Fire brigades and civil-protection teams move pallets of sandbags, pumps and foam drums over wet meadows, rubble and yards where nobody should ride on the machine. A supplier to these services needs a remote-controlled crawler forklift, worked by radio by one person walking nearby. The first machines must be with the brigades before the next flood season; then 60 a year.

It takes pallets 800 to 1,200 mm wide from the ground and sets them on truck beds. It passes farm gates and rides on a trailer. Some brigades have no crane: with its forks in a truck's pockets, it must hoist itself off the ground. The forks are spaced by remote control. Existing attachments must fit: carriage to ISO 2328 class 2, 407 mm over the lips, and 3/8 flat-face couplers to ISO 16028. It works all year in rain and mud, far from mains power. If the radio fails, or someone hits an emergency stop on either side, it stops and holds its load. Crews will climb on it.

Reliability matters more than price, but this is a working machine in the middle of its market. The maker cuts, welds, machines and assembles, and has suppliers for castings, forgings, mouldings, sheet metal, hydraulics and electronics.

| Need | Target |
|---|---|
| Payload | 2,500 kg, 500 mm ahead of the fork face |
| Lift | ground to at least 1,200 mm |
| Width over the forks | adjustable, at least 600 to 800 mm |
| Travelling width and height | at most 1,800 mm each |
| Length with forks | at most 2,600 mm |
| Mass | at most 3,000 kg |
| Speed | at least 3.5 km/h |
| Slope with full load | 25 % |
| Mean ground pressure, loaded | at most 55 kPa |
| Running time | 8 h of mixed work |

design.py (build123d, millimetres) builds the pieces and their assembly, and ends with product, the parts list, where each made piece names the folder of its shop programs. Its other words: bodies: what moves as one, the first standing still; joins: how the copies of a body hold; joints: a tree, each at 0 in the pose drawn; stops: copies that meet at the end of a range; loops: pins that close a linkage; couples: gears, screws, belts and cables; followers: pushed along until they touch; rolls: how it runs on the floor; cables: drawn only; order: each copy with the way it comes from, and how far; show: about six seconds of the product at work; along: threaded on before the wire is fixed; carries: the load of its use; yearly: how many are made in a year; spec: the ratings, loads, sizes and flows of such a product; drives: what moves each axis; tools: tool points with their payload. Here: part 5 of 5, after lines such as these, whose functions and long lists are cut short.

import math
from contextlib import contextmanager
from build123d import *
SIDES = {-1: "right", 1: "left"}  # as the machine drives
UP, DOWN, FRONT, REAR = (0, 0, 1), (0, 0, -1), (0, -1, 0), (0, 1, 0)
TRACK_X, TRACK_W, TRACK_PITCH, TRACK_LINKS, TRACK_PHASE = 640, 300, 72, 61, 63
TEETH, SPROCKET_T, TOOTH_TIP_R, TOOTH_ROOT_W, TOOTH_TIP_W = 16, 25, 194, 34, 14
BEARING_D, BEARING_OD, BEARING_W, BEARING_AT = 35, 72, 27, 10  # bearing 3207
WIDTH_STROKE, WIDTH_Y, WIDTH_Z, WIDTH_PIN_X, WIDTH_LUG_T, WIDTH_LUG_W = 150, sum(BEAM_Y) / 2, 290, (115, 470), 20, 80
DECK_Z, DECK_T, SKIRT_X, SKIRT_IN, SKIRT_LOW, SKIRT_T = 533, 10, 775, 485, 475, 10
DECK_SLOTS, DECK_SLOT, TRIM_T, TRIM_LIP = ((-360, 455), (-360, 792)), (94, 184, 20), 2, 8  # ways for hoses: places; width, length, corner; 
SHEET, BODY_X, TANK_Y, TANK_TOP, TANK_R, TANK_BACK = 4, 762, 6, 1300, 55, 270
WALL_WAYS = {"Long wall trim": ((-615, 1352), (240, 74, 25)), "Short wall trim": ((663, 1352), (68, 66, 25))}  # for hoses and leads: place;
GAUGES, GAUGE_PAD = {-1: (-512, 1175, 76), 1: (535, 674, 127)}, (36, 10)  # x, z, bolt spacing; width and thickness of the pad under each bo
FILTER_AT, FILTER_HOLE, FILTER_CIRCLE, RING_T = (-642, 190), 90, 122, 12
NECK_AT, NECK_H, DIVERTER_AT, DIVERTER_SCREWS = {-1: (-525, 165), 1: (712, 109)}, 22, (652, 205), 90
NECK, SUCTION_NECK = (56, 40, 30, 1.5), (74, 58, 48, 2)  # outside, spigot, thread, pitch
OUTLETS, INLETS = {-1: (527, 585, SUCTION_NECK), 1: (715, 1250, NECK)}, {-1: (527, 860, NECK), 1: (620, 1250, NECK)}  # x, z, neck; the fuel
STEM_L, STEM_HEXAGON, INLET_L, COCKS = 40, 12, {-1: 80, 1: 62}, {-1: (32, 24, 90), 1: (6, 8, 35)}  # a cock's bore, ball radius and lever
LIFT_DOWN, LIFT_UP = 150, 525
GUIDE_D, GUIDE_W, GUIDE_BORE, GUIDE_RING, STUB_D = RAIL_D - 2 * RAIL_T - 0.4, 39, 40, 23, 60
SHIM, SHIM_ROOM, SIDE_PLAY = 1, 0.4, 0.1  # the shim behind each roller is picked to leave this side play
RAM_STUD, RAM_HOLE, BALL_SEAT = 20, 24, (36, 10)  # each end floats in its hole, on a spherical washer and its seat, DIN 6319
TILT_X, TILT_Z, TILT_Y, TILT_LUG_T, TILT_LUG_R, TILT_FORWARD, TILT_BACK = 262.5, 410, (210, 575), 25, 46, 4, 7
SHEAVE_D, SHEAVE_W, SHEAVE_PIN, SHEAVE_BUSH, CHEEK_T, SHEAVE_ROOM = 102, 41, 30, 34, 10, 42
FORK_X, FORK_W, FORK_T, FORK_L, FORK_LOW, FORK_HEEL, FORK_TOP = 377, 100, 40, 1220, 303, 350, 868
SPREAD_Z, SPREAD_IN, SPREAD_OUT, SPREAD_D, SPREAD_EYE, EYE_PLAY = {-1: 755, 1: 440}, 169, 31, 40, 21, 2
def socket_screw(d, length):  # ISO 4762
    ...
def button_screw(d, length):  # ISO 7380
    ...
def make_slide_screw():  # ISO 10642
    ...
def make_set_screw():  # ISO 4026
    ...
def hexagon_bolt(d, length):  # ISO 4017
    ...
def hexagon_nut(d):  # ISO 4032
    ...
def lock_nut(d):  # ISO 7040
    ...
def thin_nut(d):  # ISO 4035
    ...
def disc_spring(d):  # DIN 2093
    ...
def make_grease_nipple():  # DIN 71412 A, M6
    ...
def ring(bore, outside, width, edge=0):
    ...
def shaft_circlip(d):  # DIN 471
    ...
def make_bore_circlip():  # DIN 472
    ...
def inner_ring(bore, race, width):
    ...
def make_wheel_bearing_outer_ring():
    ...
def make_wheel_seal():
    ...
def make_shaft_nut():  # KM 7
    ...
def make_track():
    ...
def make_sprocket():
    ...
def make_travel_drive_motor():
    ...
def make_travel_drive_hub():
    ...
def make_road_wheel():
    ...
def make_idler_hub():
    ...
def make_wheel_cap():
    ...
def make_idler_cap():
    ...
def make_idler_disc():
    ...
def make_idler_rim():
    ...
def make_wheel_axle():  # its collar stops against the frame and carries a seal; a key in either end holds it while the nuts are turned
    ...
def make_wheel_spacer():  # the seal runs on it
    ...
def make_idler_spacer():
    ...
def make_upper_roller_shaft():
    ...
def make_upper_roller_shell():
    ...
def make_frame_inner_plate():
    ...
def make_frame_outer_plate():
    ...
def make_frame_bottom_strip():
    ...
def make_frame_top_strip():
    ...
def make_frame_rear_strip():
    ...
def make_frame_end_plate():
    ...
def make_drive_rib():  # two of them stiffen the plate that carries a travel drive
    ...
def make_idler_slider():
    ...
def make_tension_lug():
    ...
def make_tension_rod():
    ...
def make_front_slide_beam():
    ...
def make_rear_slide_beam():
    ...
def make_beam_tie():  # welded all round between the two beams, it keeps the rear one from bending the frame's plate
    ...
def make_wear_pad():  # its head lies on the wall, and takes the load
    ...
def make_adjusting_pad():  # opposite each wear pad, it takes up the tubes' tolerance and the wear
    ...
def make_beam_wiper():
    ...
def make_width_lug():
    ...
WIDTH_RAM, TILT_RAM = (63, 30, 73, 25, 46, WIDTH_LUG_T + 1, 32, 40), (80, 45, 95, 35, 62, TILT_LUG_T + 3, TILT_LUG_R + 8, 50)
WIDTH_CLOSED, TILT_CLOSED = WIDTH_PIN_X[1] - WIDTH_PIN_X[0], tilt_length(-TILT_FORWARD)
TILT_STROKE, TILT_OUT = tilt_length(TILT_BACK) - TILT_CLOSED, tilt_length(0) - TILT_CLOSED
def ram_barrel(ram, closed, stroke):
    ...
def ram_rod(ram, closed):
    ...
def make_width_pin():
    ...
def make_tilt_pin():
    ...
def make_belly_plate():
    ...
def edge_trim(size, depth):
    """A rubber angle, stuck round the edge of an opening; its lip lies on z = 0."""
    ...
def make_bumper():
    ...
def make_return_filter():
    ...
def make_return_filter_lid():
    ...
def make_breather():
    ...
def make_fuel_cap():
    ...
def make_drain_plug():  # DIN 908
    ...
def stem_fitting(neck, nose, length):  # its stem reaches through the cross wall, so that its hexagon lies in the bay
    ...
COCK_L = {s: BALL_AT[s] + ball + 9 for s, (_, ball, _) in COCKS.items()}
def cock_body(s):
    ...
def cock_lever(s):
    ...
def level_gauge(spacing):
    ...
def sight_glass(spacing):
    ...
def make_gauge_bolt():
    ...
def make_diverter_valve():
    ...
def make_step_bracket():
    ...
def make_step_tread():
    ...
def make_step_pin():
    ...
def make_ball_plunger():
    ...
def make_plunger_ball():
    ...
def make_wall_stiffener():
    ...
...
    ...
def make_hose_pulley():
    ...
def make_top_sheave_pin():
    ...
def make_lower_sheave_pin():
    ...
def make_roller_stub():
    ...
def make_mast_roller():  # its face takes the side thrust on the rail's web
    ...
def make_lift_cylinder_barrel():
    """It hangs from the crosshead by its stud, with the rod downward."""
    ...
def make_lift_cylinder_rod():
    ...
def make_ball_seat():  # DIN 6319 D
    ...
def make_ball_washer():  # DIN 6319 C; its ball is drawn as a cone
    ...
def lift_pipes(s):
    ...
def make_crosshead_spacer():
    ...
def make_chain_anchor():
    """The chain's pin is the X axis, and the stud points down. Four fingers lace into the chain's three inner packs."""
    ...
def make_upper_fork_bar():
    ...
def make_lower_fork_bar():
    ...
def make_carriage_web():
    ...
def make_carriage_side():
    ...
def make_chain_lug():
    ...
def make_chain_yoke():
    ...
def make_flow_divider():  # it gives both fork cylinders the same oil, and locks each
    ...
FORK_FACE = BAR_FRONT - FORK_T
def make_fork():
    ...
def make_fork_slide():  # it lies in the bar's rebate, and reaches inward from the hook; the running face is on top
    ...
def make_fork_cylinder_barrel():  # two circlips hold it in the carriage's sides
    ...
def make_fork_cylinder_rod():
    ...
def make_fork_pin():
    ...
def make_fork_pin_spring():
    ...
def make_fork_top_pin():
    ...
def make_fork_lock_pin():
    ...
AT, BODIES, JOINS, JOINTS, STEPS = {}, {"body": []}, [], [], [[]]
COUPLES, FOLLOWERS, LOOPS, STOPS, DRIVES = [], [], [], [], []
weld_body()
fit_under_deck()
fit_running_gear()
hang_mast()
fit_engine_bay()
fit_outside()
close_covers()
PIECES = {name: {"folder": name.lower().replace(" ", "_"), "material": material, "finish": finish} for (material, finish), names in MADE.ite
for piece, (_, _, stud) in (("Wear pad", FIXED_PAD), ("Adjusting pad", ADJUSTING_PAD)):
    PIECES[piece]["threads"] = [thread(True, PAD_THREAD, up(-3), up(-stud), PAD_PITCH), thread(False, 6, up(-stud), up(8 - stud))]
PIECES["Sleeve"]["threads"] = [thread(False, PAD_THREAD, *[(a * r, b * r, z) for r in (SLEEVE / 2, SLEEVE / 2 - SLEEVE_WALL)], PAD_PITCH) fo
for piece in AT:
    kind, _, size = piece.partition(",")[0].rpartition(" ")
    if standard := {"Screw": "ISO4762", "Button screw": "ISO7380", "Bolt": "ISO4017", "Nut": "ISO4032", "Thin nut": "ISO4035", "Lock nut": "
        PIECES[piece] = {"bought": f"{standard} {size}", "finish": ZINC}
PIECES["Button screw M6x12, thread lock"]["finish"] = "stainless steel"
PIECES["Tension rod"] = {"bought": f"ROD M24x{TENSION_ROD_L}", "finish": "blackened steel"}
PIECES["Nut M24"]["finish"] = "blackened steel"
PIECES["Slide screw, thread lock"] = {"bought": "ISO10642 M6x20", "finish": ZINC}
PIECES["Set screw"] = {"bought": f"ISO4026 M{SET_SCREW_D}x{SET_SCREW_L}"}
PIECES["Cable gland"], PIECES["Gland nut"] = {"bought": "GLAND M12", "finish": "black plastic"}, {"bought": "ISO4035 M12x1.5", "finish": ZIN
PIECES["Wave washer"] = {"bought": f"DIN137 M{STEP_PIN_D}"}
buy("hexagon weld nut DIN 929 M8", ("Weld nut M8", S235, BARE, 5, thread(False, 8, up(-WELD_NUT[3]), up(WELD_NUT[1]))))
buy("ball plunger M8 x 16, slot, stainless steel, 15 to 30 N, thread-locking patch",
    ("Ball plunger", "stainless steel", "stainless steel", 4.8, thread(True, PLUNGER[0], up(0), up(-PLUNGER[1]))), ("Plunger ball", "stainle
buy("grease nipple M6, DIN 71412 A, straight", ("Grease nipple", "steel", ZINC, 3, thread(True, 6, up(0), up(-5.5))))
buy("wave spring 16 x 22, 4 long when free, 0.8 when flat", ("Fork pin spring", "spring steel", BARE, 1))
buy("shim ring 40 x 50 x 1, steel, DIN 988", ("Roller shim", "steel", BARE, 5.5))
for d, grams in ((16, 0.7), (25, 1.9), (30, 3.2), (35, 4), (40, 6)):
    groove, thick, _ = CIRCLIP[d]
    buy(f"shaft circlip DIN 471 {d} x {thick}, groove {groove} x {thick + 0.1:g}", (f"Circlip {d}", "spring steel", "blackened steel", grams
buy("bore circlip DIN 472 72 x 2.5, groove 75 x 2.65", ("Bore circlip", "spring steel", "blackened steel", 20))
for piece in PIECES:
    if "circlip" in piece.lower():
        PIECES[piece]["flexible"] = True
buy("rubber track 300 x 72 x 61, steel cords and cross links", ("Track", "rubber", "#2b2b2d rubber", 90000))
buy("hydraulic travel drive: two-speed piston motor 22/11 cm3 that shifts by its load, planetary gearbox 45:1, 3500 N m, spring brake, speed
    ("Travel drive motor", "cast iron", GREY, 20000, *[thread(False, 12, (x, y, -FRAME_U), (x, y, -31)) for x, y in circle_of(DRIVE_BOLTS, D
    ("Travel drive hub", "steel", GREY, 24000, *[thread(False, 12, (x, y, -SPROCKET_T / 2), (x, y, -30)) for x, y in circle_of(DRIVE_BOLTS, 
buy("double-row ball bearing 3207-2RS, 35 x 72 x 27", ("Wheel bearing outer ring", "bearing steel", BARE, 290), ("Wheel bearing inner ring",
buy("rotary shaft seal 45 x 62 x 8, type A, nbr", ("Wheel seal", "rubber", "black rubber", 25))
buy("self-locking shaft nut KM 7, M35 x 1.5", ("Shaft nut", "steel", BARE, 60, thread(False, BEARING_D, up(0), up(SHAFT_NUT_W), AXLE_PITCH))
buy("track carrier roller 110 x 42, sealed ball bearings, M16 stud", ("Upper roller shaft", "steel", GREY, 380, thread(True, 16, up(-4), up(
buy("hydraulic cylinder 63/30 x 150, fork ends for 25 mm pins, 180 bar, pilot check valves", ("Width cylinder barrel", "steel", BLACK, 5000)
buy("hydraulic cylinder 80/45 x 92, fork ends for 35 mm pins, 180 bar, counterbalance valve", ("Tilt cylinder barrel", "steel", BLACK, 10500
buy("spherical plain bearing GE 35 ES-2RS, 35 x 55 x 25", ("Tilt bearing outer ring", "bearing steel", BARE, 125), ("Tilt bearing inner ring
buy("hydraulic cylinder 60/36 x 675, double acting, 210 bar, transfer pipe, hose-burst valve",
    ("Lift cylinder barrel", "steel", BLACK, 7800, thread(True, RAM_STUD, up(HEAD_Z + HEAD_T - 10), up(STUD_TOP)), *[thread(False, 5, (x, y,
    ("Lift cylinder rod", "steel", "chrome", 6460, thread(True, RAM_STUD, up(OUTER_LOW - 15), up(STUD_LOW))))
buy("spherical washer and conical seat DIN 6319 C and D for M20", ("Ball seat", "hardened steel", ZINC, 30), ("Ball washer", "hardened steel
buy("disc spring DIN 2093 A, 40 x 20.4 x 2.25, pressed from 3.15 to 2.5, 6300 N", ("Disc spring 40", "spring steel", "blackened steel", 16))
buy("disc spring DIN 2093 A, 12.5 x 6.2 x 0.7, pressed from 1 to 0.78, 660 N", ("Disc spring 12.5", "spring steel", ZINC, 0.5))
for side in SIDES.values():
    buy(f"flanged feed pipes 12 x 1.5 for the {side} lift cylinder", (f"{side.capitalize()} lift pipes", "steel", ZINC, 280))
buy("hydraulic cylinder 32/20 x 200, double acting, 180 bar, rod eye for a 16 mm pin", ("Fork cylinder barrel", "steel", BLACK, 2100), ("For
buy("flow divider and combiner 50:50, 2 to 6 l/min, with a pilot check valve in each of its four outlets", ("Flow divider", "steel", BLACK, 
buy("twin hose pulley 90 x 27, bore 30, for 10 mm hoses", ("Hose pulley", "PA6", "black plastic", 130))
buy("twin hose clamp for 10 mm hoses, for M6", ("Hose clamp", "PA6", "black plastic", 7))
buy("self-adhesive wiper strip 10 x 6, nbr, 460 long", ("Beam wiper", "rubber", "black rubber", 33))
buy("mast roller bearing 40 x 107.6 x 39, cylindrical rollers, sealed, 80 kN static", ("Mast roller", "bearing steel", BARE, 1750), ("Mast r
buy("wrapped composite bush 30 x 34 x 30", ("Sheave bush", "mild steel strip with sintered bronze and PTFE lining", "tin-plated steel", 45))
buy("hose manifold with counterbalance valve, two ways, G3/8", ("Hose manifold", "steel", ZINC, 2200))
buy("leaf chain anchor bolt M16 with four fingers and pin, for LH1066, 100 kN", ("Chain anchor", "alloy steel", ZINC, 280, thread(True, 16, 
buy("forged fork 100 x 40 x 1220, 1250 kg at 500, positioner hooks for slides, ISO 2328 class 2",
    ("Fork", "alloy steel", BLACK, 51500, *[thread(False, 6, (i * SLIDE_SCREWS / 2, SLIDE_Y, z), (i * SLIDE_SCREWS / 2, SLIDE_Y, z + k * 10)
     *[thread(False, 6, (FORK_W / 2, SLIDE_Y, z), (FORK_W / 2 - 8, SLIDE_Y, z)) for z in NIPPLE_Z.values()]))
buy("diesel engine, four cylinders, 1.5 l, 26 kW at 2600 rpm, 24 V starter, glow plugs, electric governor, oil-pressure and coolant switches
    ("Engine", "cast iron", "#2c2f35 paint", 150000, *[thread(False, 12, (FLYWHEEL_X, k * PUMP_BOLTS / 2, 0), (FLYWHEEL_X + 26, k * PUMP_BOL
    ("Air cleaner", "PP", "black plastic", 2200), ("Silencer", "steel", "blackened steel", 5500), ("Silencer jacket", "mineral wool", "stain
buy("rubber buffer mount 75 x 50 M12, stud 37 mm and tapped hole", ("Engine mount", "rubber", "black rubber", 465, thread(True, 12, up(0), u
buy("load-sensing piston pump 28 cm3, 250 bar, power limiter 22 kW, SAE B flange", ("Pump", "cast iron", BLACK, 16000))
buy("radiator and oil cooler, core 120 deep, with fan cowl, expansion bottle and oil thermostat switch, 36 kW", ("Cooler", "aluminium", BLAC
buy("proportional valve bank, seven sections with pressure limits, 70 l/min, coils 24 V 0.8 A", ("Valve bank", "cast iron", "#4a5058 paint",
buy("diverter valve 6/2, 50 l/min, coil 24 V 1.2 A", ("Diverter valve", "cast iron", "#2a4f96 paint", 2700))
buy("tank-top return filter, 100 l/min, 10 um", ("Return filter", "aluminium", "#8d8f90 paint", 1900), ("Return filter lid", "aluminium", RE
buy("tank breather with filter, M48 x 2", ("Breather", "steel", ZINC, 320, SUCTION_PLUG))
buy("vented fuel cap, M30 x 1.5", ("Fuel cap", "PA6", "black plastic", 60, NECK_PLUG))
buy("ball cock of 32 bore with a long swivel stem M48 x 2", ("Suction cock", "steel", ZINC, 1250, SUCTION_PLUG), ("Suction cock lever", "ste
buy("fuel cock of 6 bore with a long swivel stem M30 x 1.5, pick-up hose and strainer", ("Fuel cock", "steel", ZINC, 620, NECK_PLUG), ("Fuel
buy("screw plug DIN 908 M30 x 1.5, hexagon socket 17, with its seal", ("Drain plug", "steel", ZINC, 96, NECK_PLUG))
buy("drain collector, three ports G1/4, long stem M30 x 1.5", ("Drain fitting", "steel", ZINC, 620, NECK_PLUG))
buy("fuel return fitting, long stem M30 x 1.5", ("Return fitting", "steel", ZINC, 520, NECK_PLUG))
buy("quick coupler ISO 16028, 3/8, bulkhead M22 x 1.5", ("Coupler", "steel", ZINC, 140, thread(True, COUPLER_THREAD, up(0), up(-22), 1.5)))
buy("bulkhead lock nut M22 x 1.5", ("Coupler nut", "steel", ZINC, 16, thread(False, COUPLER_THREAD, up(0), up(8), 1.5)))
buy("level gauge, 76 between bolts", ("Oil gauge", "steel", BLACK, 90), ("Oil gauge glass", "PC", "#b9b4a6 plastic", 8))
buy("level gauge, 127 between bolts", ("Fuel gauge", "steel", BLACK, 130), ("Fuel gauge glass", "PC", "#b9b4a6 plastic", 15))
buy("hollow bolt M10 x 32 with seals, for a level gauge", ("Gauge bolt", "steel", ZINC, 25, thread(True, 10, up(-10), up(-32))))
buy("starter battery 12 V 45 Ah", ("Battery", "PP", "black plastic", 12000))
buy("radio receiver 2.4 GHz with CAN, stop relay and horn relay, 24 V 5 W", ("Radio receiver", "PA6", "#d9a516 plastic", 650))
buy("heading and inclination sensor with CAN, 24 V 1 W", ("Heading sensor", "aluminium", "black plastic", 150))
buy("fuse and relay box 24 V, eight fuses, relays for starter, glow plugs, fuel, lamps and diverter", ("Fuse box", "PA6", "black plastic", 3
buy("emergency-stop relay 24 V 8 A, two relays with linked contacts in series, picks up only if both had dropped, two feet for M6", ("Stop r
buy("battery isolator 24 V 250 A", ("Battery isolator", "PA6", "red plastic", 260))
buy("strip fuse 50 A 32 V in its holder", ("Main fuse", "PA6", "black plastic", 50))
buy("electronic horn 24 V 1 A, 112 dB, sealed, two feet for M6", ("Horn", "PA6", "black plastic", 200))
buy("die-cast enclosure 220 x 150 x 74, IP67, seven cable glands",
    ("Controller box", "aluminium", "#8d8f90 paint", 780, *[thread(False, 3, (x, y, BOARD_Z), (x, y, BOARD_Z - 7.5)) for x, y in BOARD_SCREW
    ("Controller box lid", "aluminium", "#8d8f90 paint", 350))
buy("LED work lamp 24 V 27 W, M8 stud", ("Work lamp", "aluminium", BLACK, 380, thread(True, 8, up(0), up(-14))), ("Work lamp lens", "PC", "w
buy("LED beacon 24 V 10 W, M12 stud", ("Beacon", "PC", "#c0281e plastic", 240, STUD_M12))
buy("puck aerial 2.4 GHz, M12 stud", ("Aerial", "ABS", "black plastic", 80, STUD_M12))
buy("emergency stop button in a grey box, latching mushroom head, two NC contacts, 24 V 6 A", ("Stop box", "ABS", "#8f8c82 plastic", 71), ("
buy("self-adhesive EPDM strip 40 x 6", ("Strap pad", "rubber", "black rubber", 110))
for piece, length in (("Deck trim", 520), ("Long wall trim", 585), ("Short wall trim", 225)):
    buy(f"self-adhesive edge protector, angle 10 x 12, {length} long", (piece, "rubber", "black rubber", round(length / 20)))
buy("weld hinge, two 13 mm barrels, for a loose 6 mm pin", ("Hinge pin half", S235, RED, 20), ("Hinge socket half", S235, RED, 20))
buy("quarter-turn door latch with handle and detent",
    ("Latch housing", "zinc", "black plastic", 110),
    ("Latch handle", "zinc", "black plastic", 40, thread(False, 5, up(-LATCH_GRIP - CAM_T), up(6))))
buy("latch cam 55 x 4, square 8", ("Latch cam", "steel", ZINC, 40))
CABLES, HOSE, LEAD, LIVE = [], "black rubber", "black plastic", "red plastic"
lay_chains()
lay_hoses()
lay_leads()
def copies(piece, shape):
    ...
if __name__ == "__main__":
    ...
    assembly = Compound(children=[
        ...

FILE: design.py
        *copies("Hinge socket half", make_hinge_socket_half()),  # Hinge socket half
        *copies("Disc spring 12.5", disc_spring(6)),  # Disc spring 12.5
        *copies("Screw M6x60", socket_screw(6, 60)),  # Screw M6x60
        *copies("Lock nut M6", lock_nut(6)),  # Lock nut M6
        *copies("Vented door", make_vented_door()),  # Vented door
        *copies("Bumper", make_bumper()),  # Bumper
        *copies("Pivot bush", make_pivot_bush()),  # Pivot bush
        *copies("Latch housing", make_latch_housing()),  # Latch housing
        *copies("Latch handle", make_latch_handle()),  # Latch handle
        *copies("Button screw M4x8, thread lock", button_screw(4, 8)),  # Button screw M4x8, thread lock
        *copies("Latch cam", make_latch_cam()),  # Latch cam
        *copies("Screw M5x12, thread lock", socket_screw(5, 12)),  # Screw M5x12, thread lock
        *copies("Grease nipple", make_grease_nipple()),  # Grease nipple
        *copies("Deck trim", edge_trim(DECK_SLOT, DECK_T)),  # Deck trim
        *copies("Long wall trim", edge_trim(WALL_WAYS["Long wall trim"][1], DECK_T)),  # Long wall trim
        *copies("Short wall trim", edge_trim(WALL_WAYS["Short wall trim"][1], DECK_T)),  # Short wall trim
        *copies("Wall stiffener", make_wall_stiffener()),  # Wall stiffener
        *copies("Button screw M8x16, thread lock", button_screw(8, 16)),  # Button screw M8x16, thread lock
        *copies("Wall crossbar", make_wall_crossbar()),  # Wall crossbar
        *copies("Suction cock", cock_body(-1)),  # Suction cock
        *copies("Suction cock lever", cock_lever(-1)),  # Suction cock lever
        *copies("Fuel cock", cock_body(1)),  # Fuel cock
        *copies("Fuel cock lever", cock_lever(1)),  # Fuel cock lever
        *copies("Drain plug", make_drain_plug()),  # Drain plug
        *copies("Drain fitting", stem_fitting(NECK, 30, INLET_L[-1])),  # Drain fitting
        *copies("Return fitting", stem_fitting(NECK, 14, INLET_L[1])),  # Return fitting
        *copies("Engine mount", make_engine_mount()),  # Engine mount
        *copies("Lock nut M12", lock_nut(12)),  # Lock nut M12
        *copies("Width cylinder barrel", ram_barrel(WIDTH_RAM, WIDTH_CLOSED, WIDTH_STROKE)),  # Width cylinder barrel
        *copies("Width cylinder rod", ram_rod(WIDTH_RAM, WIDTH_CLOSED)),  # Width cylinder rod
        *copies("Width pin", make_width_pin()),  # Width pin
        *copies("Circlip 25", shaft_circlip(25)),  # Circlip 25
        *copies("Frame inner plate", make_frame_inner_plate()),  # Frame inner plate
        *copies("Frame bottom strip", make_frame_bottom_strip()),  # Frame bottom strip
        *copies("Frame top strip", make_frame_top_strip()),  # Frame top strip
        *copies("Frame rear strip", make_frame_rear_strip()),  # Frame rear strip
        *copies("Frame end plate", make_frame_end_plate()),  # Frame end plate
        *copies("Frame outer plate", make_frame_outer_plate()),  # Frame outer plate
        *copies("Front slide beam", make_front_slide_beam()),  # Front slide beam
        *copies("Rear slide beam", make_rear_slide_beam()),  # Rear slide beam
        *copies("Beam tie", make_beam_tie()),  # Beam tie
        *copies("Width lug", make_width_lug()),  # Width lug
        *copies("Drive rib", make_drive_rib()),  # Drive rib
        *copies("Tension lug", make_tension_lug()),  # Tension lug
        *copies("Wear pad", make_wear_pad()),  # Wear pad
        *copies("Adjusting pad", make_adjusting_pad()),  # Adjusting pad
        *copies("Thin nut M24x1.5", thin_nut(24)),  # Thin nut M24x1.5
        *copies("Beam wiper", make_beam_wiper()),  # Beam wiper
        *copies("Idler slider", make_idler_slider()),  # Idler slider
        *copies("Tension rod", make_tension_rod()),  # Tension rod
        *copies("Nut M24", hexagon_nut(24)),  # Nut M24
        *copies("Travel drive motor", make_travel_drive_motor()),  # Travel drive motor
        *copies("Travel drive hub", make_travel_drive_hub()),  # Travel drive hub
        *copies("Screw M12x30, thread lock", socket_screw(12, 30)),  # Screw M12x30, thread lock
        *copies("Sprocket", make_sprocket()),  # Sprocket
        *copies("Screw M12x40, thread lock", socket_screw(12, 40)),  # Screw M12x40, thread lock
        *copies("Wheel axle", make_wheel_axle()),  # Wheel axle
        *copies("Idler spacer", make_idler_spacer()),  # Idler spacer
        *copies("Idler hub", make_idler_hub()),  # Idler hub
        *copies("Idler disc", make_idler_disc()),  # Idler disc
        *copies("Idler rim", make_idler_rim()),  # Idler rim
        *copies("Wheel bearing outer ring", make_wheel_bearing_outer_ring()),  # Wheel bearing outer ring
        *copies("Wheel bearing inner ring", inner_ring(BEARING_D, 49, BEARING_W)),  # Wheel bearing inner ring
        *copies("Bore circlip", make_bore_circlip()),  # Bore circlip
        *copies("Wheel seal", make_wheel_seal()),  # Wheel seal
        *copies("Shaft nut", make_shaft_nut()),  # Shaft nut
        *copies("Idler cap", make_idler_cap()),  # Idler cap
        *copies("Button screw M6x12, thread lock", button_screw(6, 12)),  # Button screw M6x12, thread lock
        *copies("Wheel spacer", make_wheel_spacer()),  # Wheel spacer
        *copies("Road wheel", make_road_wheel()),  # Road wheel
        *copies("Wheel cap", make_wheel_cap()),  # Wheel cap
        *copies("Upper roller shaft", make_upper_roller_shaft()),  # Upper roller shaft
        *copies("Upper roller shell", make_upper_roller_shell()),  # Upper roller shell
        *copies("Lock nut M16", lock_nut(16)),  # Lock nut M16
        *copies("Track", make_track()),  # Track
        *copies("Tilt cylinder barrel", ram_barrel(TILT_RAM, TILT_CLOSED, TILT_STROKE)),  # Tilt cylinder barrel
        *copies("Tilt cylinder rod", ram_rod(TILT_RAM, TILT_CLOSED)),  # Tilt cylinder rod
        *copies("Tilt pin", make_tilt_pin()),  # Tilt pin
        *copies("Tilt bearing outer ring", make_tilt_bearing_outer_ring()),  # Tilt bearing outer ring
        *copies("Tilt bearing inner ring", make_tilt_bearing_inner_ring()),  # Tilt bearing inner ring
        *copies("Circlip 35", shaft_circlip(35)),  # Circlip 35
        *copies("Set screw", make_set_screw()),  # Set screw
        *copies("Mast foot", make_mast_foot()),  # Mast foot
        *copies("Mast rail", make_mast_rail()),  # Mast rail
        *copies("Mast tie", make_mast_tie()),  # Mast tie
        *copies("Pivot lug", make_pivot_lug()),  # Pivot lug
        *copies("Tilt lug", make_tilt_lug()),  # Tilt lug
        *copies("Lifting eye", make_lifting_eye()),  # Lifting eye
        *copies("Anchor post", make_anchor_post()),  # Anchor post
        *copies("Hose manifold", make_hose_manifold()),  # Hose manifold
        *copies("Screw M8x25, thread lock", socket_screw(8, 25)),  # Screw M8x25, thread lock
        *copies("Lift cylinder barrel", make_lift_cylinder_barrel()),  # Lift cylinder barrel
        *copies("Lift cylinder rod", make_lift_cylinder_rod()),  # Lift cylinder rod
        *copies("Right lift pipes", lift_pipes(-1)),  # Right lift pipes
        *copies("Crosshead spacer", make_crosshead_spacer()),  # Crosshead spacer
        *copies("Ball seat", make_ball_seat()),  # Ball seat
        *copies("Ball washer", make_ball_washer()),  # Ball washer
        *copies("Disc spring 40", disc_spring(RAM_STUD)),  # Disc spring 40
        *copies("Nut M20, thread lock", hexagon_nut(RAM_STUD)),  # Nut M20, thread lock
        *copies("Left lift pipes", lift_pipes(1)),  # Left lift pipes
        *copies("Crosshead", make_crosshead()),  # Crosshead
        *copies("Lower crossbar", make_lower_crossbar()),  # Lower crossbar
        *copies("Lower web", make_lower_web()),  # Lower web
        *copies("Sheave cheek", make_sheave_cheek()),  # Sheave cheek

        *copies("Lower cheek", make_lower_cheek()),  # Lower cheek
        *copies("Roller stub", make_roller_stub()),  # Roller stub
        *copies("Roller shim", ring(GUIDE_BORE + 0.1, 50, SHIM)),  # Roller shim
        *copies("Mast roller inner ring", inner_ring(GUIDE_BORE, 52, GUIDE_RING)),  # Mast roller inner ring
        *copies("Mast roller", make_mast_roller()),  # Mast roller
        *copies("Circlip 40", shaft_circlip(40)),  # Circlip 40
        *copies("Chain sheave", make_chain_sheave()),  # Chain sheave
        *copies("Sheave bush", ring(SHEAVE_PIN + 0.03, SHEAVE_BUSH, 30)),  # Sheave bush
        *copies("Top sheave pin", make_top_sheave_pin()),  # Top sheave pin
        *copies("Circlip 30", shaft_circlip(30)),  # Circlip 30
        *copies("Lower sheave pin", make_lower_sheave_pin()),  # Lower sheave pin
        *copies("Upper fork bar", make_upper_fork_bar()),  # Upper fork bar
        *copies("Carriage web", make_carriage_web()),  # Carriage web
        *copies("Lower fork bar", make_lower_fork_bar()),  # Lower fork bar
        *copies("Carriage side", make_carriage_side()),  # Carriage side
        *copies("Chain lug", make_chain_lug()),  # Chain lug
        *copies("Chain yoke", make_chain_yoke()),  # Chain yoke
        *copies("Flow divider", make_flow_divider()),  # Flow divider
        *copies("Screw M6x50, thread lock", socket_screw(6, 50)),  # Screw M6x50, thread lock
        *copies("Fork cylinder barrel", make_fork_cylinder_barrel()),  # Fork cylinder barrel
        *copies("Fork cylinder rod", make_fork_cylinder_rod()),  # Fork cylinder rod
        *copies("Fork", make_fork()),  # Fork
        *copies("Fork slide", make_fork_slide()),  # Fork slide
        *copies("Slide screw, thread lock", make_slide_screw()),  # Slide screw, thread lock
        *copies("Fork top pin", make_fork_top_pin()),  # Fork top pin
        *copies("Fork pin", make_fork_pin()),  # Fork pin
        *copies("Fork pin spring", make_fork_pin_spring()),  # Fork pin spring
        *copies("Circlip 16", shaft_circlip(16)),  # Circlip 16
        *copies("Fork lock pin", make_fork_lock_pin()),  # Fork lock pin
        *copies("Anchor block", make_anchor_block()),  # Anchor block
        *copies("Anchor foot", make_anchor_foot()),  # Anchor foot
        *copies("Screw M12x70, thread lock", socket_screw(12, 70)),  # Screw M12x70, thread lock
        *copies("Hose clamp", make_hose_clamp()),  # Hose clamp
        *copies("Button screw M6x25, thread lock", button_screw(6, 25)),  # Button screw M6x25, thread lock
        *copies("Hose pulley", make_hose_pulley()),  # Hose pulley
        *copies("Chain anchor", make_chain_anchor()),  # Chain anchor
        *copies("Nut M16", hexagon_nut(16)),  # Nut M16
        *copies("Thin nut M16", thin_nut(16)),  # Thin nut M16
        *copies("Pivot pin", make_pivot_pin()),  # Pivot pin
        *copies("Screw M10x30, thread lock", socket_screw(10, 30)),  # Screw M10x30, thread lock
        *copies("Battery isolator", flanged_unit(*UNIT_SIZE["Battery isolator"])),  # Battery isolator
        *copies("Main fuse", flanged_unit(*UNIT_SIZE["Main fuse"])),  # Main fuse
        *copies("Horn", flanged_unit(*UNIT_SIZE["Horn"])),  # Horn
        *copies("Screw M6x10, thread lock", socket_screw(6, 10)),  # Screw M6x10, thread lock
        *copies("Battery", make_battery()),  # Battery
        *copies("Battery strap", make_battery_strap()),  # Battery strap
        *copies("Strap pad", make_strap_pad()),  # Strap pad
        *copies("Bolt M8x12, thread lock", hexagon_bolt(8, 12)),  # Bolt M8x12, thread lock
        *copies("Engine", make_engine()),  # Engine
        *copies("Air cleaner", make_air_cleaner()),  # Air cleaner
        *copies("Silencer", make_silencer()),  # Silencer
        *copies("Silencer jacket", make_silencer_jacket()),  # Silencer jacket
        *copies("Pump", make_pump()),  # Pump
        *copies("Screw M12x35, thread lock", socket_screw(12, 35)),  # Screw M12x35, thread lock
        *copies("Bolt M12x25, thread lock", hexagon_bolt(12, 25)),  # Bolt M12x25, thread lock
        *copies("Cooler", make_cooler()),  # Cooler
        *copies("Bolt M8x16, thread lock", hexagon_bolt(8, 16)),  # Bolt M8x16, thread lock
        *copies("Valve bank", make_valve_bank()),  # Valve bank
        *copies("Screw M8x20, thread lock", socket_screw(8, 20)),  # Screw M8x20, thread lock
        *copies("Radio receiver", flanged_unit(*UNIT_SIZE["Radio receiver"])),  # Radio receiver
        *copies("Heading sensor", flanged_unit(*UNIT_SIZE["Heading sensor"])),  # Heading sensor
        *copies("Fuse box", flanged_unit(*UNIT_SIZE["Fuse box"])),  # Fuse box
        *copies("Stop relay", flanged_unit(*UNIT_SIZE["Stop relay"])),  # Stop relay
        *copies("Controller box", make_controller_box()),  # Controller box
        *copies("Controller board", make_controller_board()),  # Controller board
        *copies("Screw M3x8, thread lock", socket_screw(3, 8)),  # Screw M3x8, thread lock
        *copies("Controller box lid", make_controller_box_lid()),  # Controller box lid
        *copies("Screw M4x12, thread lock", socket_screw(4, 12)),  # Screw M4x12, thread lock
        *copies("Return filter", make_return_filter()),  # Return filter
        *copies("Return filter lid", make_return_filter_lid()),  # Return filter lid
        *copies("Diverter valve", make_diverter_valve()),  # Diverter valve
        *copies("Breather", make_breather()),  # Breather
        *copies("Oil gauge", level_gauge(GAUGES[-1][2])),  # Oil gauge
        *copies("Oil gauge glass", sight_glass(GAUGES[-1][2])),  # Oil gauge glass
        *copies("Gauge bolt", make_gauge_bolt()),  # Gauge bolt
        *copies("Step bracket", make_step_bracket()),  # Step bracket
        *copies("Wave washer", ring(13, 24, 0.5)),  # Wave washer
        *copies("Step tread", make_step_tread()),  # Step tread
        *copies("Step pin", make_step_pin()),  # Step pin
        *copies("Ball plunger", make_ball_plunger()),  # Ball plunger
        *copies("Plunger ball", make_plunger_ball()),  # Plunger ball
        *copies("Coupler", make_coupler()),  # Coupler
        *copies("Coupler nut", make_coupler_nut()),  # Coupler nut
        *copies("Stop box", make_stop_box()),  # Stop box
        *copies("Screw M4x8, nylon patch", socket_screw(4, 8)),  # Screw M4x8, nylon patch
        *copies("Stop box lid", make_stop_box_lid()),  # Stop box lid
        *copies("Stop button", make_stop_button()),  # Stop button
        *copies("Fuel cap", make_fuel_cap()),  # Fuel cap
        *copies("Fuel gauge", level_gauge(GAUGES[1][2])),  # Fuel gauge
        *copies("Fuel gauge glass", sight_glass(GAUGES[1][2])),  # Fuel gauge glass
        *copies("Belly plate", make_belly_plate()),  # Belly plate
        *copies("Bolt M10x20, thread lock", hexagon_bolt(10, 20)),  # Bolt M10x20, thread lock
        *copies("Rear cover", make_rear_cover()),  # Rear cover
        *copies("Side panel", make_side_panel()),  # Side panel
        *copies("Handle", make_handle()),  # Handle
        *copies("Hood", make_hood()),  # Hood
        *copies("Grab rail", make_grab_rail()),  # Grab rail
        *copies("Rear lamp post", make_rear_lamp_post()),  # Rear lamp post
        *copies("Cable gland", make_cable_gland()),  # Cable gland
        *copies("Gland nut", thin_nut(12)),  # Gland nut
        *copies("Beacon", make_beacon()),  # Beacon
        *copies("Aerial", make_aerial()),  # Aerial
        *copies("Work lamp", make_work_lamp()),  # Work lamp
        *copies("Work lamp lens", make_work_lamp_lens()),  # Work lamp lens
        *copies("Button screw M8x12, thread lock", button_screw(8, 12)),  # Button screw M8x12, thread lock
    ])

PAYLOAD_KG, LOAD_CENTRE, FORKS = 2500, 500, ["Fork-1", "Fork-2"]
BLADE_Z = FORK_HEEL - (FORK_HEEL - FORK_LOW - 8) * LOAD_CENTRE / FORK_L
FLOWS = [{"of": fluid, "bar": 0.1, "in": start, "out": (s * OUTLETS[s][0], TANK_BACK + NECK_H + COCK_L[s] - 4, OUTLETS[s][1]), "open": {cock: 0}, "shut": {cock: 90}, "bore": bore}  # through the tanks; the rest runs in hoses and bought units
         for s, fluid, start, cock, bore in ((-1, "hydraulic oil", (*FILTER_AT, TANK_TOP - 220), "suction cock", 30), (1, "diesel fuel", (*NECK_AT[1], TANK_TOP), "fuel cock", 5))]
product = {
    "name": "Remote-controlled crawler forklift",
    "yearly": 60,
    "pieces": PIECES,
    "bodies": BODIES,
    "joins": JOINS,  # the welds are MAG seams, the nuts' are projection welds
    "joints": JOINTS,
    "stops": STOPS,
    "loops": LOOPS,
    "couples": COUPLES,
    "followers": FOLLOWERS,
    "rolls": {"along": FRONT, "wheels": []},
    "drives": DRIVES,
    "tools": [{"on": fork, "at": (s * FORK_X, FORK_FACE - LOAD_CENTRE, BLADE_Z), "payload_kg": PAYLOAD_KG / 2} for s, fork in zip(SIDES, FORKS)],  # the two share the load
    "carries": [{"on": FORKS, "newtons": 9.81 * PAYLOAD_KG}],
    # Oil, 70 l/min: tank, cock, pump, valve bank, then two hoses to each of the sections' loads (attachments, left track, right track,
    #   fork spread by the flow divider, lift, track width, tilt), and back through cooler and filter. The tracks get up to 250 bar, which
    #   also lifts their brakes, and the cylinders 180; the lift gets 126 to raise and 195 to lower, enough to hoist the machine by its forks.
    #   A signal hose sets the pump's stroke; the cases of pump and motors drain straight to the tank.
    # Air: in at the rear cover and door and behind the mast, through fan, cooler and duct, out at the left door; it takes 25 kW from the
    #   coolant and 6 from the oil. Fuel: tank, strainer, pick-up, cock, engine and back.
    # 24 V, 250 A to start: two batteries in series, isolator, starter (35 mm2). Engine block, deck and fuse box return to the minus pole.
    # 24 V, 50 A by the main fuse, to the fuse box, where the alternator's 35 A come in. From there, each by a fuse and relay: lamps 4.5 A
    #   with the beacon's 0.4 A, diverter 1.2 A, and by the engine loom start solenoid, glow plugs and fuel solenoid. The receiver has a lead of its own,
    #   and its horn relay feeds the horn, 1 A, also when the machine is stopped.
    # 24 V, 6 A, fuse box to gland 1: both stop buttons and the receiver's stop contact lie in series with the stop relay, which feeds this
    #   rail and the fuel relay through two contacts in series. When it drops, the valves centre, the brakes close, the holding valves lock and the engine stops.
    # Controller board: seven protected bridges with current feedback feed the 14 valve coils of 0.8 A, which return to ground
    #   (glands 3 and 4), all behind one monitored cut-off; 5 V, 0.5 A, to its logic and the two speed pickups (glands 5 and 6); CAN to the
    #   receiver and the heading sensor (gland 2). By gland 7 and the fuse box: six outputs, to the relays of starter, glow plugs, fuel, lamps
    #   and diverter and to the governor, and three inputs, from the switches for oil pressure, coolant and hydraulic oil, which stop the engine.
    "cables": CABLES,
    "order": STEPS[0],  # each weldment is painted before anything is screwed or pressed to it; that step is left out
    "show": [
        {"move": {"right width": WIDTH_STROKE, "left width": WIDTH_STROKE}, "seconds": 1},
        {"move": {"lift": -LIFT_DOWN, "right spread": -SPREAD_IN, "left spread": -SPREAD_IN}, "seconds": 1},
        {"move": {"right track": 360, "left track": 360, "roll": TEETH * TRACK_PITCH}, "seconds": 1.5},
        {"move": {"lift": LIFT_UP}, "seconds": 2},
        {"move": {"tilt": TILT_BACK}, "seconds": 1},
    ],
    "spec": {"grams": 2500000, "volts": 24, "use": "vehicle, outdoor", "flows": FLOWS},
}
